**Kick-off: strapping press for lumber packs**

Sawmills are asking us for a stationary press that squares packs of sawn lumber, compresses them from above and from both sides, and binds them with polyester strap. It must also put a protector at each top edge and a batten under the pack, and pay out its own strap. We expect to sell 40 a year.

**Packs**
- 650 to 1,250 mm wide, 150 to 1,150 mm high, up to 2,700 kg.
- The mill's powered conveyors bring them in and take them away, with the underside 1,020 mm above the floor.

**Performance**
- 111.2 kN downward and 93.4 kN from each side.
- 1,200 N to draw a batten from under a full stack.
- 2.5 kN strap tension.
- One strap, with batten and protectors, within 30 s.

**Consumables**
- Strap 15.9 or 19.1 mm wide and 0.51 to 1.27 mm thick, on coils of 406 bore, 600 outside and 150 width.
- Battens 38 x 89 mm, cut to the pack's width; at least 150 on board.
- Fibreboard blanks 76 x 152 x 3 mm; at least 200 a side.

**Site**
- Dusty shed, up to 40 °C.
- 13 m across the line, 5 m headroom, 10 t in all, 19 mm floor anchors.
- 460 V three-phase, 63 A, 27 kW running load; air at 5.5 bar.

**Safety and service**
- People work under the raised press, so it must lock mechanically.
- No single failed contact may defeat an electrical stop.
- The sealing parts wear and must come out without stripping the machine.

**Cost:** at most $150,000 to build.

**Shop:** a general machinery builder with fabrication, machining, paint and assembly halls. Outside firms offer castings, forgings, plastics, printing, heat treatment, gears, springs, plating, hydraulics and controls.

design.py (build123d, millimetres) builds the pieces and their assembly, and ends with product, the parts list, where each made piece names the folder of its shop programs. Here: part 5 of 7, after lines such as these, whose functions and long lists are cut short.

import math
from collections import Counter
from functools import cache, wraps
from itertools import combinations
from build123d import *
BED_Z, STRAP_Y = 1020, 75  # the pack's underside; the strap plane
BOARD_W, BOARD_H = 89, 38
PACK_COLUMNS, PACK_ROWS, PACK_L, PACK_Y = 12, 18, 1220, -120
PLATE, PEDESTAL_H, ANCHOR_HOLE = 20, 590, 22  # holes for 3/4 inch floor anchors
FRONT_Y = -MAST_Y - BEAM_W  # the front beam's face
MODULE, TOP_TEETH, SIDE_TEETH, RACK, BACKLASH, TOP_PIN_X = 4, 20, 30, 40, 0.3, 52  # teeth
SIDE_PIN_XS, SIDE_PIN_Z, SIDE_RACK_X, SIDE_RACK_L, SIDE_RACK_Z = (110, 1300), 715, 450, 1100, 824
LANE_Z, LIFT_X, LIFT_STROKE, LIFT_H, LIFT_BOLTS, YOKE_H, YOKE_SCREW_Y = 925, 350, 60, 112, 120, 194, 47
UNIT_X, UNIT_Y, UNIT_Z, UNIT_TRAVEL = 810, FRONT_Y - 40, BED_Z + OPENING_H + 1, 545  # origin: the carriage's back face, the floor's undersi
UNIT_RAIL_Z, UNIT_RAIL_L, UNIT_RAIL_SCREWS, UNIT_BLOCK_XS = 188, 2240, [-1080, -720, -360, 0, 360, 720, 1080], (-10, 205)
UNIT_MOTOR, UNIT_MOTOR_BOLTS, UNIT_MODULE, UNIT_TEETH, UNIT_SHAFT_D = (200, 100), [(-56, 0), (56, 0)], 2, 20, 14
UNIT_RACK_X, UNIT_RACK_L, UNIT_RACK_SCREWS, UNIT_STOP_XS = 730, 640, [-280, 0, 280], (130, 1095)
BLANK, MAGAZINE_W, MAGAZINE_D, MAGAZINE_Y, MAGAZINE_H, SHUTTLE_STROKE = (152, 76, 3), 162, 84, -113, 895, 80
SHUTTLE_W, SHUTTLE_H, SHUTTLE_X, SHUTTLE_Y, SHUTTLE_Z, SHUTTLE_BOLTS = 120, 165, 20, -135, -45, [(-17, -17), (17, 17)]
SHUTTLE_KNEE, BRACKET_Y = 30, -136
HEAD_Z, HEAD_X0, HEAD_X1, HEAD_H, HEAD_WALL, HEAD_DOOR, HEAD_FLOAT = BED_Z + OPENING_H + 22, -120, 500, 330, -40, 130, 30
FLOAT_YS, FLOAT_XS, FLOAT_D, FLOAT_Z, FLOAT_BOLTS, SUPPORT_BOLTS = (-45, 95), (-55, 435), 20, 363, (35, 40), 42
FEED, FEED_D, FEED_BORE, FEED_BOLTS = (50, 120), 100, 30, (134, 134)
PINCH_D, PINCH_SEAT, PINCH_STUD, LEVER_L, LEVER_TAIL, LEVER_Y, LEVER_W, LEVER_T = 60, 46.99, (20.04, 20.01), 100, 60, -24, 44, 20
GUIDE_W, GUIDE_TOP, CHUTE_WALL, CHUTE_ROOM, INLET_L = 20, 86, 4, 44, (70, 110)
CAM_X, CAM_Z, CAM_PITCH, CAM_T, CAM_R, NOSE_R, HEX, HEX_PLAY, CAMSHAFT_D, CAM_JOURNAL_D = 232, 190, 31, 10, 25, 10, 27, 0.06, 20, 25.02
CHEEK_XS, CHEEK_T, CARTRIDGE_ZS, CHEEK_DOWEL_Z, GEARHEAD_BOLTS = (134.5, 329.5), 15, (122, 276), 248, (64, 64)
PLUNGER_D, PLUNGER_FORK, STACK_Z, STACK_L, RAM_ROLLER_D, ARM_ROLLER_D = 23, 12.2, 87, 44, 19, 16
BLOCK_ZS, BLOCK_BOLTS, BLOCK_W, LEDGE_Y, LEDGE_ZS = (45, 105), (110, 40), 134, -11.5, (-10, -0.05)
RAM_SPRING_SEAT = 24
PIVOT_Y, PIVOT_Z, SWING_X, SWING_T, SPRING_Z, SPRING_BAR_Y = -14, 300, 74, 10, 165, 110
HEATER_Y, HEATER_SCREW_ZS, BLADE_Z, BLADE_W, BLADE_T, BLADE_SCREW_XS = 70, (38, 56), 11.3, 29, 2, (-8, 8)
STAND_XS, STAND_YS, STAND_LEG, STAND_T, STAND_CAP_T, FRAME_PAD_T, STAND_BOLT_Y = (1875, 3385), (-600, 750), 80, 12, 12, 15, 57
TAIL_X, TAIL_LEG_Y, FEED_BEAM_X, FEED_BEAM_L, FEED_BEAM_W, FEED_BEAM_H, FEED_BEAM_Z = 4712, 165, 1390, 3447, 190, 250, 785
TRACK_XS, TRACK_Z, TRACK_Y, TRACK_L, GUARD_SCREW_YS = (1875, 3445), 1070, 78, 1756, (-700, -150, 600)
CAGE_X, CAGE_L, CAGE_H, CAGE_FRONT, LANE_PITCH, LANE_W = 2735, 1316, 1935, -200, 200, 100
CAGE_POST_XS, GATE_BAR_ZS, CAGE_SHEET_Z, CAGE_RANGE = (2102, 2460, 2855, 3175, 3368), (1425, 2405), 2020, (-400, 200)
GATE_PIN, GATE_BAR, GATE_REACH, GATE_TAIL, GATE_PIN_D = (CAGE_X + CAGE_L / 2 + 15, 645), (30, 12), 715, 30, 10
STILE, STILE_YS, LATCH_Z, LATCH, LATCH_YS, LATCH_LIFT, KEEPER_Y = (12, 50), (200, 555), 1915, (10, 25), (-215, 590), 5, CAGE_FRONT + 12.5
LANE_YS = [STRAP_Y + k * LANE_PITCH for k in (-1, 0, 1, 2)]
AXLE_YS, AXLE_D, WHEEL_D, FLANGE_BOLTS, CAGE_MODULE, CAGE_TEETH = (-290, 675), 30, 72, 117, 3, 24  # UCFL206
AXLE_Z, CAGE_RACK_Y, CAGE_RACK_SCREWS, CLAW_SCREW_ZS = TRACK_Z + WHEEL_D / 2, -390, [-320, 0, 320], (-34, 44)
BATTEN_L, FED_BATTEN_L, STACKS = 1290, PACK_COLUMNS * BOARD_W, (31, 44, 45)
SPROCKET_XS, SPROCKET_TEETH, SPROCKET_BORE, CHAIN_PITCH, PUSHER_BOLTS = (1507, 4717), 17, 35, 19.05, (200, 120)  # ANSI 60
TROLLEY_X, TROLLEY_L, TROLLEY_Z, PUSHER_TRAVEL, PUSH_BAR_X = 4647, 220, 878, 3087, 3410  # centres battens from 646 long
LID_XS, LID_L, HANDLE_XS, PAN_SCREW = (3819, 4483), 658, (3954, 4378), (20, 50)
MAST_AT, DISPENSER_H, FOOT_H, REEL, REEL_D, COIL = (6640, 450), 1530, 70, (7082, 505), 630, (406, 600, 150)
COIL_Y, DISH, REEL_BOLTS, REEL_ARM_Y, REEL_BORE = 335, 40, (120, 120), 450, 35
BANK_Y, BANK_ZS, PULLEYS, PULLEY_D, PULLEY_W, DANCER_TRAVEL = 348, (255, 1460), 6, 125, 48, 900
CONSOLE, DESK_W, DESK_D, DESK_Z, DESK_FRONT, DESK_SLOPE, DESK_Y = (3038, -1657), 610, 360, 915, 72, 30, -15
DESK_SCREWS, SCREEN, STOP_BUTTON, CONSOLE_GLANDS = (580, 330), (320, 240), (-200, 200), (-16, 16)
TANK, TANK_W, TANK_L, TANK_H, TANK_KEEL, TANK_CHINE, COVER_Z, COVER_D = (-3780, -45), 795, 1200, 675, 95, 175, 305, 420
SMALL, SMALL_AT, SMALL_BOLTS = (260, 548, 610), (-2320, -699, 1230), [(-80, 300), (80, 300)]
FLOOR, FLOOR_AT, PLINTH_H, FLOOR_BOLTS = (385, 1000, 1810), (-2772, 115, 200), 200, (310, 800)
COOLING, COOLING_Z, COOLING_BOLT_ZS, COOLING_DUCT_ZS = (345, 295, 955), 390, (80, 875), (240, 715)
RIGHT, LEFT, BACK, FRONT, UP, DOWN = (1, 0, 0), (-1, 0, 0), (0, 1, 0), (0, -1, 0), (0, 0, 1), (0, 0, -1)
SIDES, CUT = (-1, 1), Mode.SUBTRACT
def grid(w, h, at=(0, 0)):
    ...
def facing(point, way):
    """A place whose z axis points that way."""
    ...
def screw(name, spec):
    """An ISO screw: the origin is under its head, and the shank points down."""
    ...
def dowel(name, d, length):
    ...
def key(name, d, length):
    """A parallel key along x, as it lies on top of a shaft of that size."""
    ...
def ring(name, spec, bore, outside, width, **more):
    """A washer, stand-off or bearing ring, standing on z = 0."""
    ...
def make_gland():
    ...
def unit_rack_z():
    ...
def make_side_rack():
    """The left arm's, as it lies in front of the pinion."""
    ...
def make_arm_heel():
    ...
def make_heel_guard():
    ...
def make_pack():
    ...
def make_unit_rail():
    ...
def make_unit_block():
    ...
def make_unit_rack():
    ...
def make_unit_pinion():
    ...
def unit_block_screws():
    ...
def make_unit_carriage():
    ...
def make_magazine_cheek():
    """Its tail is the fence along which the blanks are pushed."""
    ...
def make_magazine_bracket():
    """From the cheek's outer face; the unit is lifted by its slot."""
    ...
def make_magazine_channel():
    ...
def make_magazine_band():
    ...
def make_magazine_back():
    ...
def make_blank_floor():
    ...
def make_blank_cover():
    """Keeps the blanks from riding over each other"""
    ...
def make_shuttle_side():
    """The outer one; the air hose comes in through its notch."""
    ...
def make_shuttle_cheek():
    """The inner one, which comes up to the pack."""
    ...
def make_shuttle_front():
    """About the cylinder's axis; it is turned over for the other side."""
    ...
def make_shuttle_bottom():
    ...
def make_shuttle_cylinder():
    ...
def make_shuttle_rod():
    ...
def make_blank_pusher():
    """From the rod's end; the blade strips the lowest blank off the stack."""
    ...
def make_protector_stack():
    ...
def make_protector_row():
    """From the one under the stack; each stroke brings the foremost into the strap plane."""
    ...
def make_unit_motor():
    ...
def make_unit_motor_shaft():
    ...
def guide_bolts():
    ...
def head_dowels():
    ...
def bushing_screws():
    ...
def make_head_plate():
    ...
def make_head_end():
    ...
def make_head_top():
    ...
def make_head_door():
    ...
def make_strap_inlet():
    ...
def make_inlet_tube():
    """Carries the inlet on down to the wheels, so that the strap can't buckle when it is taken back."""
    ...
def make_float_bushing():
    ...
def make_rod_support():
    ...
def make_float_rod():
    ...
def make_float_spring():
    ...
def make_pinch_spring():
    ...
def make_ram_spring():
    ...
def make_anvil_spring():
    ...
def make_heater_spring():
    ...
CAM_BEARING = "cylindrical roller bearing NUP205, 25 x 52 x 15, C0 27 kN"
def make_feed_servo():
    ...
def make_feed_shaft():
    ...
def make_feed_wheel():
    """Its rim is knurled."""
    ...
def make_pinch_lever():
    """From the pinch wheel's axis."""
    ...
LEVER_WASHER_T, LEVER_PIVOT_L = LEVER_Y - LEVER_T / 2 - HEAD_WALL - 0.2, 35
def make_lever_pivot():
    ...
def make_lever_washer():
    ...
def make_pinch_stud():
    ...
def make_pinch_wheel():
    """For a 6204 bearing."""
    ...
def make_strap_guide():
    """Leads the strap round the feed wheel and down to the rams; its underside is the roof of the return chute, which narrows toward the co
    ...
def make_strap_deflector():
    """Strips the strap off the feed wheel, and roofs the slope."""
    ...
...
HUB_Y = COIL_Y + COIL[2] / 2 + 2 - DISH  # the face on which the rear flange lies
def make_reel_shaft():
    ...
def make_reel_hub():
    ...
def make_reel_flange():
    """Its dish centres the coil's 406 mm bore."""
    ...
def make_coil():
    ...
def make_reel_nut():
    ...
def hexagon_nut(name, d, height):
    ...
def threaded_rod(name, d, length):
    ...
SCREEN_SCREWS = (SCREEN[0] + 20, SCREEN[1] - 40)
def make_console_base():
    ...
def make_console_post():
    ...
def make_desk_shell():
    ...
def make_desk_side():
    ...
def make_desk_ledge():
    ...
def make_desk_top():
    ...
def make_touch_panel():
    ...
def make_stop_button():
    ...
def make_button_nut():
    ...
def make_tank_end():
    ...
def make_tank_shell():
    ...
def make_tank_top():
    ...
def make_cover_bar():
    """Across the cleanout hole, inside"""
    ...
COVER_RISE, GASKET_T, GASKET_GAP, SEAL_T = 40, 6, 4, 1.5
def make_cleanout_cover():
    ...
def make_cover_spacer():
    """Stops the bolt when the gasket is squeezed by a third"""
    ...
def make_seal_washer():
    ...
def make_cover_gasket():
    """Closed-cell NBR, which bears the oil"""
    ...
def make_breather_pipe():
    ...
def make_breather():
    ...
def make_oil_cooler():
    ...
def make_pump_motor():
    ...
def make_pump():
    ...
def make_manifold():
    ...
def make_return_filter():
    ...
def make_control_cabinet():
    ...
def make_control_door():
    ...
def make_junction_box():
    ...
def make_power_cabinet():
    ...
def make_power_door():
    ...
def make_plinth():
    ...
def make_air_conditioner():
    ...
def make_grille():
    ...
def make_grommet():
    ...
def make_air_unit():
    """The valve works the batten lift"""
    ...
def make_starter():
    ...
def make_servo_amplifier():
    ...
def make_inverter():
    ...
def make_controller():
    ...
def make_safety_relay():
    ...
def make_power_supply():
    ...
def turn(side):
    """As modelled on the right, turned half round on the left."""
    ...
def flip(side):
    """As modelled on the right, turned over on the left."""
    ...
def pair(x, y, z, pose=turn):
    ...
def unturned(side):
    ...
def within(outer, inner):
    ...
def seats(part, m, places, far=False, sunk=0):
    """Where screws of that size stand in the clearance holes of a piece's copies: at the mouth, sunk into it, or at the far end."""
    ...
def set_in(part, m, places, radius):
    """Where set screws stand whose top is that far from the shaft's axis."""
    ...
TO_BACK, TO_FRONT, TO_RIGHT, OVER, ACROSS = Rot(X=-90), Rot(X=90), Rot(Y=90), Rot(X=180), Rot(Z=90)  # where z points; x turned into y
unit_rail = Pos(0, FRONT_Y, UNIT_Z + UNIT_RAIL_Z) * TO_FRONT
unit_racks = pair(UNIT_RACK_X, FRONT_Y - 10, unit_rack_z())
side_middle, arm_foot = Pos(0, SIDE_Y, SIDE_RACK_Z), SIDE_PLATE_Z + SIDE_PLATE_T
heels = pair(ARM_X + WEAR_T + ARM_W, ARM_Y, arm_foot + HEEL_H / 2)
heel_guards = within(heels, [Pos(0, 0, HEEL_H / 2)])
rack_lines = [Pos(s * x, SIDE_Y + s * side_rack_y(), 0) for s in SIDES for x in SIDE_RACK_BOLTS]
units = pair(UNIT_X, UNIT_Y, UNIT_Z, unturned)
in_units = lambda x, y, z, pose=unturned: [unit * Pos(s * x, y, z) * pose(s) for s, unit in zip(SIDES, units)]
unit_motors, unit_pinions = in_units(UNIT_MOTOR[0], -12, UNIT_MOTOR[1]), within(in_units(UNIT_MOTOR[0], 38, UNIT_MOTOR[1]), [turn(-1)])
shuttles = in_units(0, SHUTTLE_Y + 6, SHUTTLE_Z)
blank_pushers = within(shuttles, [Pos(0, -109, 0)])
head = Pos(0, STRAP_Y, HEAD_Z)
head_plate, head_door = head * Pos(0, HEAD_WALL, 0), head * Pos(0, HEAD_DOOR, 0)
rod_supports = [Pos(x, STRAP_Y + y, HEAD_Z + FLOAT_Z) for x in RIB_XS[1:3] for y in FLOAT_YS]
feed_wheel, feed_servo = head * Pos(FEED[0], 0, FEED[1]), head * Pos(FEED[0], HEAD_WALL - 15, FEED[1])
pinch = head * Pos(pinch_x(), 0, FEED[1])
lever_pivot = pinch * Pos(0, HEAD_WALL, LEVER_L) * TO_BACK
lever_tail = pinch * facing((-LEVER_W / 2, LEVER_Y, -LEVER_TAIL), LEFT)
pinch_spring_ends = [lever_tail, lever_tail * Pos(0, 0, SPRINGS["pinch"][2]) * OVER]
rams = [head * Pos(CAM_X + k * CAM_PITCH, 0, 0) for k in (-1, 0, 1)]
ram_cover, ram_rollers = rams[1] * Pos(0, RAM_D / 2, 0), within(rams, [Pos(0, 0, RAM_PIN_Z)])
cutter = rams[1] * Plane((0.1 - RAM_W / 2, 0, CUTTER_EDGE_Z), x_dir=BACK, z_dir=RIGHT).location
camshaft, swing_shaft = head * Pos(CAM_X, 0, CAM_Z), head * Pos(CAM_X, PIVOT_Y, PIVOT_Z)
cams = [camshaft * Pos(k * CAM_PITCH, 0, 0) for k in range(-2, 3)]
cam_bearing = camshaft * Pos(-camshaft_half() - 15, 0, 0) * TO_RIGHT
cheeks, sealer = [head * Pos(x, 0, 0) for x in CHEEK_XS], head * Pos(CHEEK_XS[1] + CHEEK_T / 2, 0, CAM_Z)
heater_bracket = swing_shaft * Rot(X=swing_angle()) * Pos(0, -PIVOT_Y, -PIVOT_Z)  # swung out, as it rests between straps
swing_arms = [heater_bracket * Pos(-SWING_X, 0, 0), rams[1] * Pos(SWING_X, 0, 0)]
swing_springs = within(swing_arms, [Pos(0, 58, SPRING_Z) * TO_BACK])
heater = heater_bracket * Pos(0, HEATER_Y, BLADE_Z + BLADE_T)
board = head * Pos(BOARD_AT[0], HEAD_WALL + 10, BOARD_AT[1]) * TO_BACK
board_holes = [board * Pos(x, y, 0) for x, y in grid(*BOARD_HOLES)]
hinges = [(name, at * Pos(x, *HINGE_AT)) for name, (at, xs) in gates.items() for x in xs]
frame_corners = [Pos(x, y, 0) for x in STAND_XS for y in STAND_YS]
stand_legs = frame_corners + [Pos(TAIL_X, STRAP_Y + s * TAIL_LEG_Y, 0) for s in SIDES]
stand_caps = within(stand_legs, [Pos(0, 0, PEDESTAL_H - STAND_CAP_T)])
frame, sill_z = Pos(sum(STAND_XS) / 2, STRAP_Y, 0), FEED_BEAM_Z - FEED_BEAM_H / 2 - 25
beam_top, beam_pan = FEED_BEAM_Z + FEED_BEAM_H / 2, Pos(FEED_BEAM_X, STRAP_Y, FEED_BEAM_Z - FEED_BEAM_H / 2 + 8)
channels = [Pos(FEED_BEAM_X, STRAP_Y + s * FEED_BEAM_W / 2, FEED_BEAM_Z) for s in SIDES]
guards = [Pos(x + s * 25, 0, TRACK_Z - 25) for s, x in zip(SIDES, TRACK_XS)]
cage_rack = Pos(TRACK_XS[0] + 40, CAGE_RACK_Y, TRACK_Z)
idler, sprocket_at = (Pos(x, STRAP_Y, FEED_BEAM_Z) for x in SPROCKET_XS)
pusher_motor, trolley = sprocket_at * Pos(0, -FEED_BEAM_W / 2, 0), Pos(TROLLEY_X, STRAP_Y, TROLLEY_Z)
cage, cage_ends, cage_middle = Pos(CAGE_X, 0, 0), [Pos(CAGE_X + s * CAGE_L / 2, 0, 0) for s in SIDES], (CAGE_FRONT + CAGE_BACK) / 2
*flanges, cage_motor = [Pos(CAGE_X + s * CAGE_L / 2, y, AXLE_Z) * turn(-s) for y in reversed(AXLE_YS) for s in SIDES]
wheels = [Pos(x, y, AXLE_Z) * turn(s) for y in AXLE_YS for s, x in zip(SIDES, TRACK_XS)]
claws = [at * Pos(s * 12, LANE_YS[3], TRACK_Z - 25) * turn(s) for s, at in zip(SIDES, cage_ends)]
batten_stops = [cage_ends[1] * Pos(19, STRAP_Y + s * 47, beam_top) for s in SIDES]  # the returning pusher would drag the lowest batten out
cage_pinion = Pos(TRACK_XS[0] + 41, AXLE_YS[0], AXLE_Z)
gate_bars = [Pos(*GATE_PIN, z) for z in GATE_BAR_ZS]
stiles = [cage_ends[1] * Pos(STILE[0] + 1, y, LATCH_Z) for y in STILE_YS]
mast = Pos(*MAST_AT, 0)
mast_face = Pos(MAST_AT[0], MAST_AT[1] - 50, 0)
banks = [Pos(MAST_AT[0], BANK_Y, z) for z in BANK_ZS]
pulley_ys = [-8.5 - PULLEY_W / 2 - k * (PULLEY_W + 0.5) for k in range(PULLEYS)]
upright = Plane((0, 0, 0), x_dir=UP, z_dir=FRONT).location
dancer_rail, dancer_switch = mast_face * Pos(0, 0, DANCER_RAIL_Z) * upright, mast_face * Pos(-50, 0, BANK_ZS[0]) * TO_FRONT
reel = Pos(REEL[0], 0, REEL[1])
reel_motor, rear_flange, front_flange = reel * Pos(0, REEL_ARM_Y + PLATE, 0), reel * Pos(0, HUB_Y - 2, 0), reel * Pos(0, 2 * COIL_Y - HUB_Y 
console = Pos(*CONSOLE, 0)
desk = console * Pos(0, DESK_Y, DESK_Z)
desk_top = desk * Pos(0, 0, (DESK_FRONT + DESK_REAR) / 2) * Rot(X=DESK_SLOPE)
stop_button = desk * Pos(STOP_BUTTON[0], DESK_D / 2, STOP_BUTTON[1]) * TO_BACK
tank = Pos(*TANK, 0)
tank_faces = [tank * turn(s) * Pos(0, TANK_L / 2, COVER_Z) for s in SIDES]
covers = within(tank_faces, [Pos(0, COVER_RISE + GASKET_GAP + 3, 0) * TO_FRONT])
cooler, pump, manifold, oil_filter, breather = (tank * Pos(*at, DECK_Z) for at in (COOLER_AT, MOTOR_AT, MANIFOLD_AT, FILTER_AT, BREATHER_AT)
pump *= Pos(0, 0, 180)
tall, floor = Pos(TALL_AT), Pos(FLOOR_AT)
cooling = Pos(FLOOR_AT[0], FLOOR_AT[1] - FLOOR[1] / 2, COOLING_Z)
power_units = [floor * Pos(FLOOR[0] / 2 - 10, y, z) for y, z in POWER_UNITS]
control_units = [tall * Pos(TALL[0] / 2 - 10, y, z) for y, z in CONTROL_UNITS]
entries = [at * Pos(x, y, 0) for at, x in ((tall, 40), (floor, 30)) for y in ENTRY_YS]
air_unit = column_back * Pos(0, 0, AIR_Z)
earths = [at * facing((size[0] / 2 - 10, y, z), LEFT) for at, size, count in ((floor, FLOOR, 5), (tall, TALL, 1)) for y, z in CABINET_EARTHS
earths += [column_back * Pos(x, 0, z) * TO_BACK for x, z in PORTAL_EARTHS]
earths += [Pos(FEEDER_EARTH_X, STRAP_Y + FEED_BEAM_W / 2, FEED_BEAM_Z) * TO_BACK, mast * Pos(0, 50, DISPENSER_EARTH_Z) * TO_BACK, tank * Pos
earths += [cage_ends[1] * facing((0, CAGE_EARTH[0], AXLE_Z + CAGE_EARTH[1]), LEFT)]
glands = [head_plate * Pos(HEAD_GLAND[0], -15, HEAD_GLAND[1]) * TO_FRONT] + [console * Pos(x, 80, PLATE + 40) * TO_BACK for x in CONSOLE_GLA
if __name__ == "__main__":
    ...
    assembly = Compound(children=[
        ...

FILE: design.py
        *[at * make_arm_heel() for at in heels],  # Arm heel
        *[at * make_heel_guard() for at in heel_guards],  # Heel guard
        *[side_middle * turn(-s) * Pos(-SIDE_RACK_X, -MODULE * SIDE_TEETH / 2, 0) * make_side_rack() for s in SIDES],  # Side rack
        *[at * Pos(0, 0, arm_foot) * screw("Side rack bolt", "ISO4762 M12x50") for at in rack_lines],  # Cap screw M12x50
        unit_rail * make_unit_rail(),  # Unit rail-1
        *[at * screw("Rail screw", "ISO4762 M6x20") for at in seats(make_unit_rail(), 6, [unit_rail], sunk=9) + seats(make_dancer_rail(), 6, [dancer_rail], sunk=9)],  # Cap screw M6x20
        *[at * make_unit_rack() for at in unit_racks],  # Unit rack
        *[facing((s * UNIT_RACK_X + x, FRONT_Y - 20, unit_rack_z() - 13), FRONT) * screw("Unit rack screw", "ISO4762 M6x30") for s in SIDES for x in UNIT_RACK_SCREWS],  # Unit rack screw
        *[unit_rail * Pos(s * (UNIT_X + x), 0, 0) * make_unit_block() for s in SIDES for x in UNIT_BLOCK_XS],  # Unit block
        *[at * make_unit_carriage() for at in in_units(0, -6, 0, turn)],  # Unit carriage
        *[at * TO_FRONT * screw("Carriage screw", "ISO4762 M6x20") for x, z in unit_block_screws() for at in in_units(x, -12, z)],  # Cap screw M6x20
        *[at * make_magazine_cheek() for at in within(units, pair(MAGAZINE_W / 2 + 4, 0, 0, unturned))],  # Magazine cheek
        *[at * make_magazine_channel() for at in within(units, pair(MAGAZINE_W / 2, MAGAZINE_Y, 8))],  # Magazine channel
        *[at * make_magazine_band() for at in in_units(0, MAGAZINE_Y - MAGAZINE_D / 2 - 1.5, UNIT_RAIL_Z)],  # Magazine band
        *[at * make_magazine_back() for at in in_units(0, MAGAZINE_Y + MAGAZINE_D / 2, 230)],  # Magazine back
        *[at * make_blank_floor() for at in units],  # Blank floor
        *[at * make_blank_cover() for at in units],  # Blank cover
        *[at * Pos(-MAGAZINE_W / 2 - 8, BRACKET_Y, 0) * make_magazine_bracket() for at in units],  # Magazine bracket
        *[at * make_shuttle_side() for at in in_units(SHUTTLE_X + (SHUTTLE_W - 3) / 2, 0, 0)],  # Shuttle side
        *[at * make_shuttle_cheek() for at in in_units(SHUTTLE_X - (SHUTTLE_W - 3) / 2, 0, 0)],  # Shuttle cheek
        *[at * make_shuttle_bottom() for at in in_units(SHUTTLE_X, 0, -SHUTTLE_H)],  # Shuttle bottom
        *[at * make_shuttle_front() for at in in_units(0, SHUTTLE_Y + 3, SHUTTLE_Z, turn)],  # Shuttle front
        *[at * make_shuttle_cylinder() for at in shuttles],  # Shuttle cylinder
        *[at * Pos(x, -6, z) * TO_FRONT * screw("Shuttle screw", "ISO4762 M5x12") for at in shuttles for x, z in SHUTTLE_BOLTS],  # Cap screw M5x12
        *[at * make_shuttle_rod() for at in shuttles],  # Shuttle rod
        *[at * make_blank_pusher() for at in blank_pushers],  # Blank pusher
        *[at * screw("Blank pusher screw", "ISO4762 M6x12") for at in seats(make_blank_pusher(), 6, blank_pushers)],  # Cap screw M6x12
        *[at * make_protector_row() for at in in_units(0, MAGAZINE_Y, 4)],  # Protector row
        *[at * make_protector_stack() for at in in_units(0, MAGAZINE_Y, 4 + BLANK[2])],  # Protector stack
        *[at * make_unit_motor() for at in unit_motors],  # Unit motor
        *[at * screw("Unit motor screw", "ISO4762 M8x20") for at in seats(make_unit_motor(), 8, unit_motors)],  # Cap screw M8x20
        *[at * make_unit_motor_shaft() for at in unit_motors],  # Unit motor shaft
        *[at * Pos(0, 33, 0) * ACROSS * key("Unit key", UNIT_SHAFT_D, 25) for at in unit_motors],  # Unit key
        *[at * make_unit_pinion() for at in unit_pinions],  # Unit pinion
        *[at * screw("Unit set screw", "ISO4026 M6x8") for at in set_in(make_unit_pinion(), 6, unit_pinions, 7 + 8)],  # Axle set screw
        *[at * make_rod_support() for at in rod_supports],  # Rod support
        *[at * screw("Rod support screw", "ISO4762 M6x20") for at in seats(make_rod_support(), 6, rod_supports)],  # Cap screw M6x20
        *[head * Pos(0, y, FLOAT_Z) * make_float_rod() for y in FLOAT_YS],  # Float rod
        *[head * facing((x + s * 25, FLOAT_YS[1], FLOAT_Z), (s, 0, 0)) * make_float_spring() for s, x in zip(SIDES, FLOAT_XS)],  # Float spring
        head_plate * make_head_plate(),  # Head plate-1
        *[head * Pos(x, 0, 0) * make_head_end() for x in (HEAD_X0 + 6, HEAD_X1 - 6)],  # Head end
        head * Pos(0, 0, HEAD_H) * make_head_top(),  # Head top-1
        head_door * make_head_door(),  # Head door-1
        *[at * screw("Head door screw", "ISO4762 M5x12") for at in seats(make_head_door(), 5, [head_door], far=True)],  # Cap screw M5x12
        head * Pos(0, 0, HEAD_H + 12) * make_strap_inlet(),  # Strap inlet-1
        head * Pos(0, 0, HEAD_H + 12 - INLET_L[0]) * make_inlet_tube(),  # Inlet tube-1
        *[head * Pos(x, y, FLOAT_Z) * make_float_bushing() for x in FLOAT_XS for y in FLOAT_YS],  # Float bushing
        *[head * Pos(x, y, FLOAT_Z + 20) * screw("Bushing screw", "ISO4762 M5x50") for x, y in bushing_screws()],  # Bushing screw
        feed_servo * make_feed_servo(),  # Feed servo-1
        *[at * screw("Feed servo screw", "ISO4762 M8x20") for at in seats(make_feed_servo(), 8, [feed_servo], sunk=5)],  # Cap screw M8x20
        feed_servo * make_feed_shaft(),  # Feed shaft-1
        feed_servo * Pos(0, 43, 0) * ACROSS * key("Feed key", FEED_BORE, 40),  # Axle key-1
        feed_wheel * make_feed_wheel(),  # Feed wheel-1
        *[at * screw("Feed set screw", "ISO4026 M8x12") for at in set_in(make_feed_wheel(), 8, [feed_wheel], 15 + 12)],  # Set screw M8x12
        lever_pivot * make_lever_washer(),  # Lever washer-1
        lever_pivot * make_lever_pivot(),  # Lever pivot-1
        *[at * Pos(0, 0, LEVER_PIVOT_L) * screw("Lever bolt", "ISO4762 M12x50") for at in [lever_pivot]],  # Cap screw M12x50
        pinch * Pos(0, LEVER_Y, 0) * make_pinch_lever(),  # Pinch lever-1
        *[at * screw("Pinch spring screw", "ISO4762 M10x12") for at in pinch_spring_ends],  # Pinch spring screw
        lever_tail * make_pinch_spring(),  # Pinch spring-1
        pinch * make_pinch_stud(),  # Pinch stud-1
        pinch * Pos(0, -7, 0) * TO_BACK * ring("Pinch inner ring", "BEARING 6204", 20, 28.6, 14),  # Pinch inner ring-1
        pinch * Pos(0, -7, 0) * TO_BACK * ring("Pinch outer ring", "BEARING 6204", 28.7, 47, 14),  # Pinch outer ring-1
        pinch * make_pinch_wheel(),  # Pinch wheel-1
        *[head * Pos(x, 0, z) * make_guide_spacer() for x, z in guide_bolts()],  # Guide spacer
        head * make_strap_guide(),  # Strap guide-1
        head * make_strap_deflector(),  # Strap deflector-1
        head * make_exit_guide(),  # Exit guide-1
        head * make_return_wall(),  # Return wall-1
        head * make_exit_wall(),  # Exit wall-1
        head * make_return_cheek(),  # Return cheek-1
        head * make_exit_cheek(),  # Exit cheek-1
        *[at * screw("Guide screw", "ISO4762 M8x65") for part in (make_return_cheek(), make_exit_cheek()) for at in seats(part, 8, [head])],  # Guide screw
        *[head_plate * Pos(x, -15, z) * TO_BACK * dowel("Head dowel", 8, 30) for x, z in head_dowels()],  # Head dowel
        rams[1] * make_ram_block(),  # Ram block-1
        ram_cover * make_ram_cover(),  # Ram cover-1
        *[at * screw("Ram block screw", "ISO4762 M8x80") for at in seats(make_ram_cover(), 8, [ram_cover], far=True)],  # Ram block screw
        *[at * Pos(0, -30, BLOCK_ZS[1] - RAM_SPRING_SEAT) * make_ram_spring() for at in rams],  # Ram spring
        rams[0] * make_tip_gripper(),  # Tip gripper-1
        rams[1] * make_press_ram(),  # Press ram-1
        rams[2] * make_loop_gripper(),  # Loop gripper-1
        *[at * Pos(0, 0, STACK_Z) * make_disc_stack() for at in rams],  # Disc stack
        *[at * make_ram_plunger() for at in rams],  # Ram plunger
        cutter * make_cutter(),  # Cutter-1
        *[at * screw("Cutter screw", "ISO10642 M4x10") for at in seats(make_cutter(), 4, [cutter])],  # Cutter screw
        *[at * make_ram_roller() for at in ram_rollers],  # Ram roller
        *[at * Pos(-15, 0, 0) * TO_RIGHT * dowel("Roller pin", 6, 30) for at in ram_rollers],  # Roller pin
        cheeks[0] * make_bearing_cheek(),  # Bearing cheek-1
        cheeks[1] * make_drive_cheek(),  # Drive cheek-1
        *[at * screw("Cartridge screw", "ISO4762 M8x30") for at in seats(make_head_plate(), 8, [head_plate], far=True)],  # Cartridge screw
        cam_bearing * ring("Cam outer ring", CAM_BEARING, 39.1, 52, 15, finish="steel", grams=80),  # Cam outer ring-1
        cam_bearing * ring("Cam inner ring", CAM_BEARING, 25, 39, 15, finish="steel", grams=60),  # Cam inner ring-1
        camshaft * make_camshaft(),  # Camshaft-1
        camshaft * Pos(camshaft_half() + 30, 0, 0) * key("Camshaft key", CAMSHAFT_D, 40),  # Camshaft key-1
        cams[0] * make_heater_cam(),  # Heater cam-1
        cams[1] * make_tip_cam(),  # Tip cam-1
        cams[2] * make_press_cam(),  # Press cam-1
        cams[3] * make_loop_cam(),  # Loop cam-1
        cams[4] * make_anvil_cam(),  # Anvil cam-1
        *[camshaft * Pos((k + 0.5) * CAM_PITCH, 0, 0) * make_cam_spacer() for k in range(-3, 3)],  # Cam spacer
        sealer * make_sealer_servo(),  # Sealer servo-1
        sealer * make_sealer_sleeve(),  # Sealer sleeve-1
        *[at * screw("Camshaft screw", "ISO4762 M6x55") for at in seats(make_sealer_sleeve(), 6, [sealer])],  # Camshaft screw
        *[sealer * facing((-CHEEK_T, y, z), LEFT) * screw("Sealer screw", "ISO4762 M6x25") for y, z in grid(*GEARHEAD_BOLTS)],  # Cap screw M6x25
        swing_shaft * make_swing_shaft(),  # Swing shaft-1
        *[at * Pos(0, PIVOT_Y, PIVOT_Z + 8 + 8) * screw("Swing shaft set screw", "ISO4026 M6x8") for at in cheeks],  # Axle set screw
        swing_shaft * make_long_sleeve(),  # Long sleeve-1
        *[swing_shaft * at * make_short_sleeve() for at in pair((CAM_X - CHEEK_XS[0] - CHEEK_T / 2 + SWING_X + SWING_T / 2) / 2, 0, 0)],  # Short sleeve
        *[at * make_swing_arm() for at in swing_arms],  # Swing arm
        *[at * Pos(-s * SWING_T / 2, *follower_at()) * turn(-s) * make_arm_roller() for s, at in zip(SIDES, swing_arms)],  # Arm roller
        *[at * screw("Arm spring screw", "ISO4762 M5x12") for at in swing_springs],  # Cap screw M5x12
        swing_springs[0] * make_heater_spring(),  # Heater spring-1
        swing_springs[1] * make_anvil_spring(),  # Anvil spring-1
        rams[1] * Pos(0, SPRING_BAR_Y, SPRING_Z) * make_spring_bar(),  # Spring bar-1
        *[at * facing((s * CHEEK_T / 2, SPRING_BAR_Y + 9, SPRING_Z + k * 12), (s, 0, 0)) * screw("Spring bar screw", "ISO4762 M6x25") for s, at in zip(SIDES, cheeks) for k in SIDES],  # Cap screw M6x25
        rams[1] * make_counterplate(),  # Counterplate-1
        *[at * screw("Counterplate screw", "ISO10642 M6x25") for at in seats(make_counterplate(), 6, [rams[1]])],  # Counterplate screw

        heater_bracket * make_heater_bracket(),  # Heater bracket-1
        *[at * screw("Bracket screw", "ISO4762 M5x12") for at in seats(make_heater_bracket(), 5, [heater_bracket], far=True)],  # Cap screw M5x12
        heater_bracket * Pos(0, 0, BLADE_Z) * make_heater_blade(),  # Heater blade-1
        heater * make_heater(),  # Heater-1
        *[at * screw("Heater screw", "ISO4762 M4x12") for at in seats(make_heater_bracket(), 4, [heater_bracket])],  # Heater screw
        *[at * Pos(0, 0, -10) * make_board_spacer() for at in board_holes],  # Board spacer
        board * make_head_board(),  # Head board-1
        *[at * Pos(0, 0, 1.6) * screw("Board screw", "ISO4762 M3x20") for at in board_holes],  # Board screw
        *[Pos(x, 20, 0) * make_stand_strip() for x in STAND_XS],  # Stand strip
        Pos(TAIL_X, STRAP_Y, 0) * make_tail_strip(),  # Tail strip-1
        *[at * Pos(0, 0, STAND_T) * make_stand_leg() for at in stand_legs],  # Stand leg
        *[at * make_stand_cap() for at in stand_caps],  # Stand cap
        *[at * screw("Stand bolt", "ISO4017 M12x25") for at in seats(make_stand_cap(), 12, stand_caps)],  # Bolt M12x25
        *[at * Pos(0, 0, PEDESTAL_H) * make_frame_pad() for at in stand_legs],  # Frame pad
        *[at * Pos(0, 0, FRAME_Z) * make_frame_post() for at in frame_corners],  # Frame post
        *[Pos(x, STRAP_Y, sill_z) * make_frame_sill() for x in STAND_XS],  # Frame sill
        *[Pos(sum(STAND_XS) / 2, y, sill_z) * make_lower_rail() for y in STAND_YS],  # Lower rail
        *[Pos(sum(STAND_XS) / 2, y, FRAME_TOP - 35) * make_upper_rail() for y in STAND_YS],  # Upper rail
        Pos(TAIL_X, STRAP_Y, (FRAME_Z + sill_z + 25) / 2) * make_tail_sill(),  # Tail sill-1
        channels[0] * make_front_channel(),  # Front channel-1
        channels[1] * make_rear_channel(),  # Rear channel-1
        *[Pos(0, STRAP_Y, TROLLEY_Z) * Rot(X=90 - 90 * s) * Pos(0, FEED_BEAM_W / 2 - 8, 0) * make_trolley_guide() for s in SIDES],  # Trolley guide
        Pos(FEED_BEAM_X + FEED_BEAM_L, STRAP_Y, FEED_BEAM_Z) * make_beam_end(),  # Beam end-1
        *[Pos(FEED_BEAM_X, STRAP_Y + s * 35, beam_top) * make_skid() for s in SIDES],  # Skid
        *[frame * Pos(0, 0, FRAME_TOP) * turn(s) * make_deck() for s in SIDES],  # Deck
        *[Pos(x, y, FRAME_TOP) * turn(s) * make_post_head() for s, x in zip(SIDES, STAND_XS) for y in STAND_YS],  # Post head
        *[Pos(x, y, FRAME_TOP + STAND_T) * make_track_riser() for x in TRACK_XS for y in STAND_YS],  # Track riser
        Pos(TRACK_XS[0], TRACK_Y, TRACK_Z - 25) * make_left_cage_track(),  # Left cage track-1
        Pos(TRACK_XS[1], TRACK_Y, TRACK_Z - 25) * make_right_cage_track(),  # Right cage track-1
        *[Pos(x, y + end + s * (WHEEL_D / 2 + 15), TRACK_Z) * make_cage_stop() for x in TRACK_XS for s, y, end in zip(SIDES, AXLE_YS, CAGE_RANGE)],  # Cage stop
        *[at * make_cage_stop() for at in batten_stops],  # Cage stop
        cage_rack * Pos(-15, 0, -17) * make_rack_seat(),  # Rack seat-1
        cage_rack * make_cage_rack(),  # Cage rack-1
        *[at * screw("Cage rack screw", "ISO4762 M8x40") for at in seats(make_cage_rack(), 8, [cage_rack])],  # Cap screw M8x40
        guards[0] * make_left_low_guard(),  # Left low guard-1
        guards[1] * make_right_low_guard(),  # Right low guard-1
        *[Pos(x, STRAP_Y, z) * make_cross_bar() for x, z in cross_bar_places()],  # Cross bar
        *[at * screw("Cross bar bolt", "ISO4017 M8x20") for at in seats(make_front_channel(), 8, channels[:1]) + seats(make_rear_channel(), 8, channels[1:])],  # Bolt M8x20
        idler * make_idler_collar(),  # Idler collar-1
        *[at * screw("Idler set screw", "ISO4026 M6x8") for at in set_in(make_idler_collar(), 6, [idler], 10 + 8)],  # Axle set screw
        idler * make_idler_sprocket(),  # Idler sprocket-1
        pusher_motor * make_pusher_motor(),  # Pusher motor-1
        *[at * screw("Pusher motor bolt", "ISO4017 M8x20") for at in seats(make_pusher_motor(), 8, [pusher_motor])],  # Bolt M8x20
        pusher_motor * make_pusher_shaft(),  # Pusher shaft-1
        pusher_motor * Pos(0, 85, 0) * ACROSS * key("Sprocket key", SPROCKET_BORE, 36),  # Sprocket key-1
        sprocket_at * make_drive_sprocket(),  # Drive sprocket-1
        *[at * screw("Sprocket set screw", "ISO4026 M8x12") for at in set_in(make_drive_sprocket(), 8, [sprocket_at], 17.5 + 12)],  # Set screw M8x12
        Pos(sum(SPROCKET_XS) / 2, STRAP_Y, FEED_BEAM_Z) * make_chain(),  # Chain-1
        trolley * make_trolley(),  # Trolley-1
        trolley * make_pusher_blade(),  # Pusher blade-1
        *[trolley * Pos(s * 30, -20, -TROLLEY_T / 2 - 5) * TO_BACK * dowel("Blade pin", 10, 40) for s in SIDES],  # Blade pin
        Pos(PUSH_BAR_X, STRAP_Y, LANE_Z + 18) * make_push_bar(),  # Push bar-1
        beam_pan * make_beam_pan(),  # Beam pan-1
        *[at * ring("Pan washer", "ISO7089 M6", 6.4, 12, 1.6) for at in seats(make_beam_pan(), 6, [beam_pan])],  # Washer M6
        *[at * Pos(0, 0, 1.6) * screw("Pan screw", "ISO4762 M6x12") for at in seats(make_beam_pan(), 6, [beam_pan])],  # Cap screw M6x12
        *[Pos(x, STRAP_Y, beam_top) * make_beam_lid() for x in LID_XS],  # Beam lid
        *[Pos(x, STRAP_Y, beam_top + 60) * make_lid_handle() for x in HANDLE_XS],  # Lid handle
        cage * Pos(0, CAGE_FRONT, LANE_Z) * make_front_shoe_bar(),  # Front shoe bar-1
        *[cage * Pos(0, y, LANE_Z) * make_lane_shoe() for y in WALL_YS],  # Lane shoe
        *[Pos(x, CAGE_FRONT + 12.5, LANE_Z) * make_front_post() for x in CAGE_POST_XS],  # Front post
        *[Pos(x, y, LANE_Z) * make_lane_post() for x in CAGE_POST_XS for y in WALL_YS],  # Lane post
        cage * Pos(0, CAGE_FRONT + 12.5, CAGE_TOP + 20) * make_front_top_rail(),  # Front top rail-1
        *[cage * Pos(0, y, CAGE_TOP + 20) * make_lane_top_rail() for y in WALL_YS],  # Lane top rail
        cage * Pos(0, CAGE_FRONT, LANE_Z - 10) * make_cage_skirt(),  # Cage skirt-1
        cage * Pos(-98, CAGE_FRONT + 2.5, CAGE_TOP + 40) * make_lead_in_rail(),  # Lead in rail-1
        *[at * Pos(s * 6, 0, CAGE_TOP + 15) * make_cage_end_rail() for s, at in zip(SIDES, cage_ends)],  # Cage end rail
        *[at * make_gate_bar() for at in gate_bars],  # Gate bar
        *[at * Pos(0, 0, -GATE_BAR[1]) * make_gate_lug() for at in gate_bars],  # Gate lug
        *[at * make_gate_stile() for at in stiles],  # Gate stile
        stiles[0] * Pos((GATE_BAR[1] - LATCH[0]) / 2, 0, 0) * make_latch_bar(),  # Latch bar-1
        *[at * make_shoulder_screw() for at in within(gate_bars, [Pos(0, 0, -GATE_BAR[1] / 2)]) + [stiles[0] * TO_RIGHT]],  # Shoulder screw
        *[at * screw("Latch stop", "ISO4762 M8x12") for at in [stiles[1] * Pos(0, 0, latch_stop_z()) * TO_RIGHT]],  # Cap screw M8x12
        cage_ends[1] * Pos(0, KEEPER_Y, LATCH_Z) * make_latch_keeper(),  # Latch keeper-1
        cage_ends[0] * Pos(0, cage_middle, CAGE_SHEET_Z) * make_cage_end_sheet(),  # Cage end sheet-1
        cage * Pos(0, CAGE_BACK, CAGE_SHEET_Z) * make_cage_back_sheet(),  # Cage back sheet-1
        *[at * Pos(s * 6, 0, AXLE_Z) * make_cage_side() for s, at in zip(SIDES, cage_ends)],  # Cage side
        claws[0] * make_long_claw(),  # Long claw-1
        claws[1] * make_short_claw(),  # Short claw-1
        *[at * facing((-12, 0, z), LEFT) * screw("Claw bolt", "ISO4017 M8x20") for at in claws for z in CLAW_SCREW_ZS],  # Bolt M8x20
        *[at * make_flange_bearing() for at in flanges],  # Flange bearing
        *[at * make_flange_insert() for at in flanges],  # Flange insert
        cage_motor * make_cage_motor(),  # Cage motor-1
        cage_motor * make_cage_sleeve(),  # Cage sleeve-1
        *[at * screw("Flange bolt", "ISO4017 M12x25") for at in seats(make_flange_bearing(), 12, flanges + [cage_motor])],  # Bolt M12x25
        Pos(AXLE_X, AXLE_YS[0], AXLE_Z) * make_live_axle(),  # Live axle-1
        Pos(AXLE_X, AXLE_YS[1], AXLE_Z) * make_idle_axle(),  # Idle axle-1
        *[Pos(x, AXLE_YS[0], AXLE_Z) * key("Axle key", AXLE_D, 40) for x in AXLE_KEY_XS],  # Axle key
        cage_pinion * make_cage_pinion(),  # Cage pinion-1
        *[at * screw("Cage pinion set screw", "ISO4026 M8x12") for at in set_in(make_cage_pinion(), 8, [cage_pinion], AXLE_D / 2 + 12)],  # Set screw M8x12
        *[at * make_cage_wheel() for at in wheels],  # Cage wheel
        *[at * screw("Wheel set screw", "ISO4026 M6x8") for at in set_in(make_cage_wheel(), 6, wheels, AXLE_D / 2 + 8)],  # Axle set screw
        *[at * screw("Axle set screw", "ISO4026 M6x8") for at in set_in(make_flange_insert(), 6, flanges, AXLE_D / 2 + 8) + set_in(make_cage_sleeve(), 6, [cage_motor], AXLE_D / 2 + 8)],  # Axle set screw
        cage * Pos(0, LANE_YS[0], LANE_Z) * make_front_stack(),  # Front stack-1
        cage * Pos((BATTEN_L - FED_BATTEN_L) / 2, LANE_YS[1], LANE_Z) * make_batten(),  # Batten-1
        cage * Pos(0, LANE_YS[1], LANE_Z + BOARD_H) * make_feeding_stack(),  # Feeding stack-1
        *[cage * Pos(0, y, LANE_Z) * make_full_stack() for y in LANE_YS[2:]],  # Full stack
        *[mast * at * make_dispenser_foot() for at in (Pos(0, -275, 0), Pos(0, 100, 0), Pos(525, 0, 0) * ACROSS)],  # Dispenser foot
        *[mast * Pos(0, 0, FOOT_H) * at * make_mast_sole() for at in (Location(), Pos(250, 0, 0) * ACROSS)],  # Mast sole
        mast * Pos(0, 0, FOOT_H) * make_dispenser_mast(),  # Dispenser mast-1
        mast * Pos(0, 0, FOOT_H + DISPENSER_H) * make_dispenser_cap(),  # Dispenser cap-1
        banks[1] * make_bank_block(),  # Bank block-1
        mast_face * Pos(0, 0, BANK_ZS[1] + PULLEY_D / 2 + 18) * make_strap_guard(),  # Strap guard-1
        *[banks[0] * Pos(50, 0, z) * make_dancer_stop() for z in (-80, 150 + DANCER_TRAVEL)],  # Dancer stop
        reel * Pos(0, REEL_ARM_Y, 0) * make_reel_arm(),  # Reel arm-1
        dancer_rail * make_dancer_rail(),  # Dancer rail-1
        dancer_switch * make_dancer_switch(),  # Dancer switch-1
        *[at * screw("Switch screw", "ISO4762 M5x12") for at in seats(make_dancer_switch(), 5, [dancer_switch], sunk=30)],  # Cap screw M5x12
        mast_face * Pos(0, 0, BANK_ZS[0] + 95) * upright * make_dancer_block(),  # Dancer block-1
        banks[0] * make_dancer_plate(),  # Dancer plate-1
        *[at * screw("Dancer screw", "ISO4762 M6x20") for at in seats(make_dancer_plate(), 6, banks[:1])],  # Cap screw M6x20
        *[at * make_bank_axle() for at in banks],  # Bank axle
        *[at * Pos(0, y, 0) * make_pulley() for at in banks for y in pulley_ys],  # Pulley
        reel_motor * make_reel_motor(),  # Reel motor-1
        *[at * screw("Reel motor bolt", "ISO4017 M8x20") for at in seats(make_reel_motor(), 8, [reel_motor], far=True)],  # Bolt M8x20
        reel_motor * make_reel_shaft(),  # Reel shaft-1
        reel_motor * Pos(0, -PLATE - 25, 0) * ACROSS * key("Reel key", REEL_BORE, 30),  # Reel key-1
        reel * Pos(0, HUB_Y, 0) * make_reel_hub(),  # Reel hub-1
        reel * Pos(0, HUB_Y + 27, 0) * TO_BACK * threaded_rod("Reel spindle", 20, 240),  # Reel spindle-1
        *[at * make_reel_flange() for at in (rear_flange * TO_BACK, front_flange * TO_FRONT)],  # Reel flange
        *[at * screw("Flange screw", "ISO4762 M6x12") for at in seats(make_reel_flange(), 6, [rear_flange * TO_BACK])],  # Cap screw M6x12
        *[at * TO_FRONT * hexagon_nut("Spindle nut", 20, 18) for at in (rear_flange, front_flange * Pos(0, -52, 0))],  # Spindle nut
        reel * Pos(0, COIL_Y, 0) * make_coil(),  # Coil-1
        front_flange * Pos(0, -2, 0) * TO_FRONT * make_reel_nut(),  # Reel nut-1
        console * make_console_base(),  # Console base-1
        console * Pos(0, 0, PLATE) * make_console_post(),  # Console post-1
        desk * make_desk_shell(),  # Desk shell-1
        *[desk * at * make_desk_side() for at in pair(DESK_W / 2 - 1.5, 0, 0, unturned)],  # Desk side
        *[desk_top * at * make_desk_ledge() for at in pair(DESK_SCREWS[0] / 2, 0, 0)],  # Desk ledge
        stop_button * make_stop_button(),  # Stop button-1
        stop_button * Pos(0, 0, -11) * make_button_nut(),  # Button nut-1
        desk_top * make_desk_top(),  # Desk top-1
        desk_top * make_touch_panel(),  # Touch panel-1
        *[desk_top * Pos(x, y, 5) * screw("Desk screw", "ISO10642 M5x12") for x, y in grid(*SCREEN_SCREWS) + grid(*DESK_SCREWS)],  # Desk screw
        *[tank * Pos(0, s * (TANK_L / 2 - 3), 0) * make_tank_end() for s in SIDES],  # Tank end
        *[at * Pos(0, -6, 0) * make_cover_bar() for at in tank_faces],  # Cover bar
        tank * make_tank_shell(),  # Tank shell-1
        tank * Pos(0, 0, TANK_H) * make_tank_top(),  # Tank top-1
        breather * make_breather_pipe(),  # Breather pipe-1
        breather * Pos(0, 0, 580) * make_breather(),  # Breather-1
        *[at * TO_BACK * make_cover_gasket() for at in tank_faces],  # Cover gasket
        *[at * make_cover_spacer() for at in tank_faces],  # Cover spacer
        *[at * make_cleanout_cover() for at in covers],  # Cleanout cover
        *[at * OVER * make_seal_washer() for at in covers],  # Seal washer
        *[at * OVER * Pos(0, 0, SEAL_T) * screw("Cover bolt", "ISO4017 M16x80") for at in covers],  # Cover bolt
        cooler * make_oil_cooler(),  # Oil cooler-1
        pump * make_pump_motor(),  # Pump motor-1
        pump * make_pump(),  # Pump-1
        *[at * screw("Pump bolt", "ISO4017 M12x25") for at in seats(make_pump_motor(), 12, [pump])],  # Bolt M12x25
        manifold * make_manifold(),  # Manifold-1
        oil_filter * make_return_filter(),  # Return filter-1
        *[at * screw("Deck bolt", "ISO4017 M12x25") for at in seats(make_manifold(), 12, [manifold]) + seats(make_return_filter(), 12, [oil_filter]) + seats(make_oil_cooler(), 12, [cooler])],  # Bolt M12x25
        tall * make_control_cabinet(),  # Control cabinet-1
        Pos(SMALL_AT) * make_junction_box(),  # Junction box-1
        *[at * screw("Cabinet screw", "ISO4762 M8x12") for at in seats(make_control_cabinet(), 8, [tall], far=True) + seats(make_power_cabinet(), 8, [floor], far=True)],  # Cap screw M8x12
        control_units[0] * make_controller(),  # Controller-1
        control_units[1] * make_safety_relay(),  # Safety relay-1
        control_units[2] * make_power_supply(),  # Power supply-1
        tall * make_control_door(),  # Control door-1
        *[floor * at * make_plinth() for at in pair(FLOOR[0] / 2, 0, -PLINTH_H / 2)],  # Plinth
        floor * make_power_cabinet(),  # Power cabinet-1
        cooling * make_air_conditioner(),  # Air conditioner-1
        *[cooling * Pos(10, -COOLING[1], COOLING[2] / 2) * flip(s) * make_grille() for s in SIDES],  # Grille
        power_units[0] * make_starter(),  # Starter-1
        *[at * make_servo_amplifier() for at in power_units[1:3]],  # Servo amplifier
        *[at * make_inverter() for at in power_units[3:]],  # Inverter
        *[at * screw("Mounting screw", "ISO4762 M5x12") for at in seats(make_starter(), 5, control_units + power_units)],  # Cap screw M5x12
        floor * make_power_door(),  # Power door-1
        *[at * screw("Door screw", "ISO4762 M6x25") for at in seats(make_control_door(), 6, [tall], sunk=4) + seats(make_power_door(), 6, [floor], sunk=4)],  # Cap screw M6x25
        air_unit * make_air_unit(),  # Air unit-1
        *[at * screw("Air unit screw", "ISO4762 M6x12") for at in seats(make_air_unit(), 6, [air_unit])],  # Cap screw M6x12
        *[at * ring("Earth lug", "earth ring lug M6 on a serrated lock washer DIN 6798", 6.4, 12, 1.6, finish="zinc steel", grams=1) for at in earths],  # Earth lug
        *[at * Pos(0, 0, 1.6) * screw("Earth screw", "ISO4762 M6x8") for at in earths],  # Earth screw
        *[at * make_grommet() for at in entries],  # Grommet
        *[at * make_gland() for at in glands],  # Gland
        Pos(0, PACK_Y, BED_Z) * make_pack(),  # Pack-1
    ])

    # ------------------------------------------------------------ the copies by name
    PLACED, COUNT, ROLES = {}, Counter(), {}
    for copy in assembly.children:
        COUNT[copy.label] += 1
        PLACED[name := f"{copy.label}-{COUNT[copy.label]}"] = copy
        ROLES.setdefault(getattr(copy, "role", copy.label), []).append(name)
    BOXES = {name: copy.bounding_box(optimal=False) for name, copy in PLACED.items()}
    JOINS, OUT_X, OUT_Y, SIDE_NAMES = [], "outward across", "outward along", {-1: "left", 1: "right"}
    RAM_NAMES = ("tip gripper", "press ram", "loop gripper")

    def copies(*names, side=0):
        """All copies in those roles, or those on one side; a name with a number is that copy."""
        found = [c for name in names for c in ([name] if name in PLACED else ROLES[name])]
        return [c for c in found if BOXES[c].center().X * side >= 0]

    def numbers(name, first, last):
        return ROLES[name][first - 1 : last]

    def meet(a, b):
        """Whether two copies touch along a seam."""
        shared = sorted(min(p, q) - max(u, v) for p, q, u, v in zip(BOXES[a].max, BOXES[b].max, BOXES[a].min, BOXES[b].min))
        return shared[0] > -0.1 and shared[1] > 1 and PLACED[a].distance_to(PLACED[b]) < 0.06

    def join(kind, first, second):
        JOINS.extend([a, b, kind] for a in copies(first) for b in copies(second) if meet(a, b))

    def put(*names, way=None, own=UP, travel=300, path=None, side=0):
        """Steps for those pieces, one after the other. They come from that way, or else from their own axis, as screws do."""
        steps = []
        for name in names:
            batch, ways = [c for c in copies(*([name] if isinstance(name, str) else name), side=side)], {}
            middle = sum((BOXES[c].center() for c in batch), Vector()) / len(batch)
            for c in batch:
                out = BOXES[c].center() - middle
                to = {OUT_X: (math.copysign(1, out.X), 0, 0), OUT_Y: (0, math.copysign(1, out.Y), 0)}.get(way, way)
                if way is None:
                    to = (PLACED[c].location * Pos(own)).position - PLACED[c].location.position
                ways.setdefault(tuple(round(v, 4) + 0.0 for v in to), []).append(c)
            steps += [{"put": batch, "path": [[v * travel for v in to], *path]} if path else {"put": batch, "from": to, "travel": travel} for to, batch in ways.items()]
        return steps

    def group(name, *steps):
        return [{"group": name, "steps": [step for some in steps for step in some]}]

    def lift_in(*groups, way=UP, travel=1500):
        return [{"put": ["@" + name], "from": way, "travel": travel} for name in groups]

    def weldment(name, *steps):
        """Built aside and welded (MAG; TIG on aluminium) wherever two pieces meet; several sets that don't meet are numbered."""
        steps = [step for some in steps for step in some]
        members = [c for step in steps for c in step["put"]]
        seams, sets = [[a, b] for a, b in combinations(members, 2) if meet(a, b)], [{c} for c in members]
        for seam in seams:
            sets = [s for s in sets if s.isdisjoint(seam)] + [set().union(*(s for s in sets if not s.isdisjoint(seam)))]
        JOINS.extend([*seam, "weld"] for seam in seams)
        sets.sort(key=lambda s: min(map(members.index, s)))
        only = lambda s: [{**step, "put": mine} for step in steps if (mine := [c for c in step["put"] if c in s])]
        WELDED[name] = [c for c in members]
        return [g for k, s in enumerate(sets) for g in group(f"{name} {k + 1}" if len(sets) > 1 else name, only(s))]

    WELDED = {}
    numbered = lambda name, count: [f"{name} {k + 1}" for k in range(count)]
    both = lambda name: [f"{SIDE_NAMES[s]} {name}" for s in SIDES]

    # ------------------------------------------------------------ order of assembly
    welding = [
        *weldment("pedestal", put("Tower base", "Tower leg", "Tower cap", "Inner base", "Inner leg", "Inner cap", "Rear base", "Rear leg", "Rear cap", way=UP)),
        *weldment(
            "portal",
            put("Reaction beam", way=UP), put("Tower foot", "Inner foot", "Lift seat", way=DOWN),
            put("Base tie", "Tower web", "Left rear column", "Right rear column", "Left front column", "Right front column", way=UP), put("Sill", way=FRONT),
            put("Knee", "Saddle", numbers("Frame lug", 1, 2), "Side track arm", "Side track", "Running strip", "Tower head", "Column cap", way=UP, travel=2800),
            put("Tube arm", way=RIGHT), put("Tube eye", "Hose rail", way=FRONT), put("Rack arm", way=OUT_Y), put("Rack upright", "Rack rung", way=LEFT), put("Trough stub", "Chain trough", "Chain shelf", way=FRONT),
        ),
        *weldment(
            "side frame",
            put("Anchor beam", "Pinion stub", "Rack guide", way=UP), put(numbers("Frame lug", 3, 4), way=OUT_X), put("Side beam", way=OUT_Y), put("Side foot", way=DOWN),
            put("Stringer", "Rear tie", way=UP), put("Rear foot", way=DOWN),
        ),
        *weldment("top tie", put("Top tie", way=UP), put("Tie end", way=OUT_X)),
        *weldment("eye bar", put("Eye bar", "Eye bracket", way=UP)),
        *weldment("roller", put("Roller", way=UP), put("Roller journal", way=OUT_X)),
        *weldment("rack post", put("Rack post", "Post bracket", way=FRONT)),
        *weldment(
            "platen",
            put("Front beam", way=UP), put("Pillow nut", way=OUT_X), put("Platen rib", numbers("Mast cheek", 1, 4)[::2], "Mast web-1", "Mast web-3", "Mast cap", way=BACK, travel=600), put("Mast lug", way=DOWN, travel=1800),
            put(numbers("Mast cheek", 1, 4)[1::2], "Rear beam", way=BACK), put(["Mast web-2", "Mast web-4"], way=DOWN, travel=1800),
            put("Front shoe", "Press shoe", "Left carrier", "Right carrier", way=DOWN), put(numbers("Corner hanger", 3, 4), way=UP, travel=1800),
            put("Chain tray", "Pillow post", "Unit stop", "Chain arm", way=FRONT, travel=500),
        ),
        *weldment(
            "bed",
            put("Apron", way=UP), put("Apron rib", way=FRONT), put("Bed leg", "Bed foot", way=DOWN), put("Bed rail", way=FRONT), put("Track arm", "Bottom carrier", way=BACK), put(numbers("Corner hanger", 1, 2), way=DOWN), put("Guide post", way=UP),
        ),
        *weldment("side arm", put("Arm plate", "Side arm", "Arm cap", "Wear plate", "Arm heel", way=UP, travel=1500), put("Arm lug", "Rack pad", way=DOWN)),
        *weldment(
            "magazine",
            put("Unit carriage", way=UP), put("Magazine cheek", way=DOWN), put("Magazine channel", way=FRONT), put("Magazine back", way=UP, travel=700), put("Magazine band", "Magazine bracket", way=FRONT),
            put("Blank cover", "Blank floor", "Shuttle side", "Shuttle cheek", "Shuttle front", "Shuttle bottom", way=DOWN),
        ),
        *weldment("head case", put("Head plate", way=UP), put("Head end", way=BACK), put("Head top", way=UP)),
        *weldment("inlet", put("Strap inlet", "Inlet tube", way=DOWN)),
        *weldment("stand", put("Stand strip", "Tail strip", "Stand leg", "Stand cap", way=UP)),
        *weldment(
            "feeder frame",
            put("Front channel", way=UP), put("Trolley guide-1", way=BACK), put("Frame sill", "Tail sill", way=DOWN), put("Rear channel", way=BACK), put("Trolley guide-2", way=RIGHT, travel=3400), put("Beam end", way=RIGHT),
            put("Frame post", "Lower rail", "Upper rail", way=OUT_Y), put("Frame pad", way=DOWN),
            put("Skid", "Deck", "Post head", "Track riser", numbers("Cage stop", 5, 6), "Left cage track", "Right cage track", numbers("Cage stop", 1, 4), "Rack seat", way=UP),
        ),
        *weldment("pusher blade", put("Pusher blade", "Push bar", way=UP)),
        *weldment("lid", put("Beam lid", "Lid handle", way=UP)),
        *weldment(
            "cage",
            put("Cage side-1", way=UP), put(["Front post-1", *numbers("Lane post", 1, 4)], way=RIGHT), put("Front shoe bar", "Lane shoe", way=DOWN),
            put([*numbers("Front post", 2, 5), *numbers("Lane post", 5, 20)], "Front top rail", "Lane top rail", "Lead in rail", way=UP),
            put("Cage skirt", way=FRONT), put("Cage back sheet", way=BACK), put("Cage end sheet", way=LEFT), put("Cage end rail", way=OUT_X), put("Cage side-2", "Gate lug", "Latch keeper", way=RIGHT),
        ),
        *weldment("cage gate", put("Gate bar", "Gate stile", way=RIGHT)),
        *weldment(
            "dispenser",
            put("Mast sole-1", "Mast sole-2", "Dispenser mast", "Dispenser cap", "Reel arm", way=UP), put("Dispenser foot", way=DOWN), put("Bank block", "Bank axle-2", "Strap guard", "Dancer stop", way=FRONT),
        ),
        *weldment("dancer", put("Dancer plate", "Bank axle-1", way=FRONT)),
        *weldment("console", put("Console base", "Console post", "Desk shell", "Desk side", "Desk ledge", way=UP)),
        *weldment("tank", put("Tank shell", way=UP), put("Tank end", way=OUT_Y), put("Cover bar", "Tank top", "Breather pipe", way=UP, travel=600)),
    ]

    def of_gate(name, role):
        """The copies in that role which belong to a gate's hinges."""
        mine = [k for k, (owner, _) in enumerate(hinges) if owner == name]
        if role != "screws":
            return [ROLES[role][k] for k in mine]
        return [ROLES["Hinge screw"][2 * k + n] for k in mine for n in range(2)]

    def gate_steps(name, *path):
        """The hinges are welded to the gate, and it is screwed on along that path."""
        sprung = group(name, put(name.capitalize(), way=UP), put(of_gate(name, "Hinge leaf") + of_gate(name, "Hinge wing"), way=BACK if name.endswith("flap") else FRONT))
        return sprung + [{"put": ["@" + name], "path": path}] + put(of_gate(name, "screws"), travel=60)

    head_steps = group(
        "head",
        lift_in("head case"), put("Float bushing", way=UP), put("Bushing screw", "Gland-1"), put("Head dowel", way=FRONT),
        put("Board spacer", "Head board", "Board screw"),
        put(["Feed servo", "Feed shaft"], way=FRONT), put("Feed servo screw"), put("Feed key", travel=8, path=[[0, 200, 0]]), put("Feed wheel", way=BACK), put("Feed set screw"),
        group("pinch wheel", put("Pinch wheel", ["Pinch inner ring", "Pinch outer ring"], way=BACK)),
        group("pinch lever", put("Pinch lever", "Pinch stud", way=BACK), lift_in("pinch wheel", way=BACK, travel=60), put("Pinch spring screw-1", "Pinch spring")),
        put("Pinch spring screw-2", travel=30, path=[[0, 200, 0]]), put("Lever washer"), lift_in("pinch lever", way=BACK, travel=300), put("Lever pivot", "Lever bolt"), lift_in("inlet", travel=250),
        *[group(name, put(name.capitalize(), *[f"{part}-{k + 1}" for part in ("Disc stack", "Ram plunger", "Ram roller")], way=UP), put(f"Roller pin-{k + 1}")) for k, name in enumerate(RAM_NAMES)],
        group("cutting ram", lift_in("press ram"), put("Cutter", own=DOWN), put("Cutter screw")),
        group("rams", put("Ram block", "Ram spring", way=UP), lift_in("tip gripper", "cutting ram", "loop gripper", travel=200)),
        lift_in("rams", way=BACK, travel=300), put("Guide spacer", "Return wall", "Exit wall", "Strap guide", "Strap deflector", "Exit guide", "Return cheek", "Exit cheek", "Ram cover", way=BACK), put("Guide screw", "Ram block screw"),
        gate_steps("return flap", (0, 300, 0)), gate_steps("exit flap", (0, 300, 0)),
        group("heater arm", put("Swing arm-1", "Heater bracket", way=RIGHT), put("Bracket screw", "Heater blade", "Heater", "Heater screw", ROLES["Arm spring screw"][0]), put("Arm roller-1", own=RIGHT)),
        group("anvil arm", put("Swing arm-2", "Counterplate", way=DOWN), put("Counterplate screw", ROLES["Arm spring screw"][1]), put("Arm roller-2", own=RIGHT)),
        group(
            "camshaft",
            put("Camshaft", "Cam spacer-1", "Heater cam", "Cam spacer-2", "Tip cam", "Cam spacer-3", "Press cam", "Cam spacer-4", "Loop cam", "Cam spacer-5", "Anvil cam", "Cam spacer-6", way=RIGHT), put("Camshaft key"),
        ),
        group("sealer drive", put("Drive cheek", ["Sealer servo", "Sealer sleeve"], way=RIGHT), put("Sealer screw")),
        group(
            "cartridge",
            put("Bearing cheek", ["Cam outer ring", "Cam inner ring"], way=RIGHT), lift_in("camshaft", way=RIGHT, travel=300), lift_in("heater arm", "anvil arm", way=BACK, travel=300),
            put("Short sleeve", "Long sleeve", way=UP), lift_in("sealer drive", way=RIGHT, travel=300), put("Camshaft screw"), put("Swing shaft", way=RIGHT), put("Swing shaft set screw", "Heater spring", "Anvil spring"),
            put("Spring bar", way=BACK), put("Spring bar screw"),
        ),
        lift_in("cartridge", way=BACK, travel=450), put("Cartridge screw"), put("Head door", way=BACK), put("Head door screw"),
        put("Float rod", way=RIGHT, travel=750), put("Float spring"), put("Rod support", way=OUT_X),
    )

    def side_arm_steps(s):
        k = (s + 3) // 2
        return group(f"{SIDE_NAMES[s]} arm", lift_in(f"side arm {k}"), put("Side block", "Side rack", way=DOWN, side=s), put("Side block screw", "Side rack bolt", side=s), put("Heel guard", way=UP, side=s), put(numbers("Guard screw", 2 * k - 1, 2 * k)))

    def unit_steps(s):
        k, name = (s + 3) // 2, SIDE_NAMES[s]
        drive = group(f"{name} unit drive", put(["Unit motor", "Unit motor shaft"], "Unit key", side=s), put("Unit pinion", way=BACK, side=s), put("Unit set screw", side=s))
        shuttle = put(["Shuttle cylinder", "Shuttle rod"], way=BACK, side=s) + put("Shuttle screw", side=s) + put("Blank pusher", way=FRONT, side=s) + put("Blank pusher screw", side=s)
        return group(f"{name} unit", lift_in(f"magazine {k}"), shuttle) + lift_in(f"{name} unit", way=FRONT) + put("Carriage screw", side=s) + drive + [{"put": [f"@{name} unit drive"], "path": [(0, -90, 0), (s * 40, 0, 0), (0, -400, 0)]}] + put("Unit motor screw", travel=40, path=[(0, 0, -300)], side=s)

    def pinned(first, last, travel=120):
        return put(numbers("Clevis pin", first, last), own=FRONT, travel=travel) + put(numbers("Circlip", first, last), own=BACK, travel=travel)

    order = [
        *welding,
        *group("side pinion", put("Side pinion", "Pinion bush", way=UP)),
        *side_arm_steps(-1), *side_arm_steps(1),
        *group(
            "side compression",
            lift_in("side frame"), put("Side rail", way=UP), put("Side rail screw"), put(["Side barrel", "Side rod"], way=OUT_X, travel=1600),
            lift_in("left arm", way=LEFT, travel=1700), lift_in("right arm", way=RIGHT, travel=1700), pinned(3, 6, 400), lift_in("side pinion"), put("End washer-1", numbers("End bolt", 1, 1)),
        ),
        *lift_in(*numbered("pedestal", 8), "portal"), *put(numbers("Pedestal bolt", 1, 8)), *lift_in("side compression", way=BACK), *put(numbers("Pedestal bolt", 9, 28), travel=60),
        *[step for k in range(3) for step in group(f"borne roller {k + 1}", lift_in(f"roller {k + 1}"), put([f"Roller {ring} ring-{2 * k + n}" for ring in ("inner", "outer") for n in (1, 2)], numbers("Roller housing", 2 * k + 1, 2 * k + 2), way=OUT_X))],
        *lift_in(*numbered("borne roller", 3)), *put("Housing bolt"),
        *put(["Lifter body", "Lifter plate"], way=UP), *put("Lifter bolt"), *put("Lift yoke", way=UP), *put("Yoke screw"),
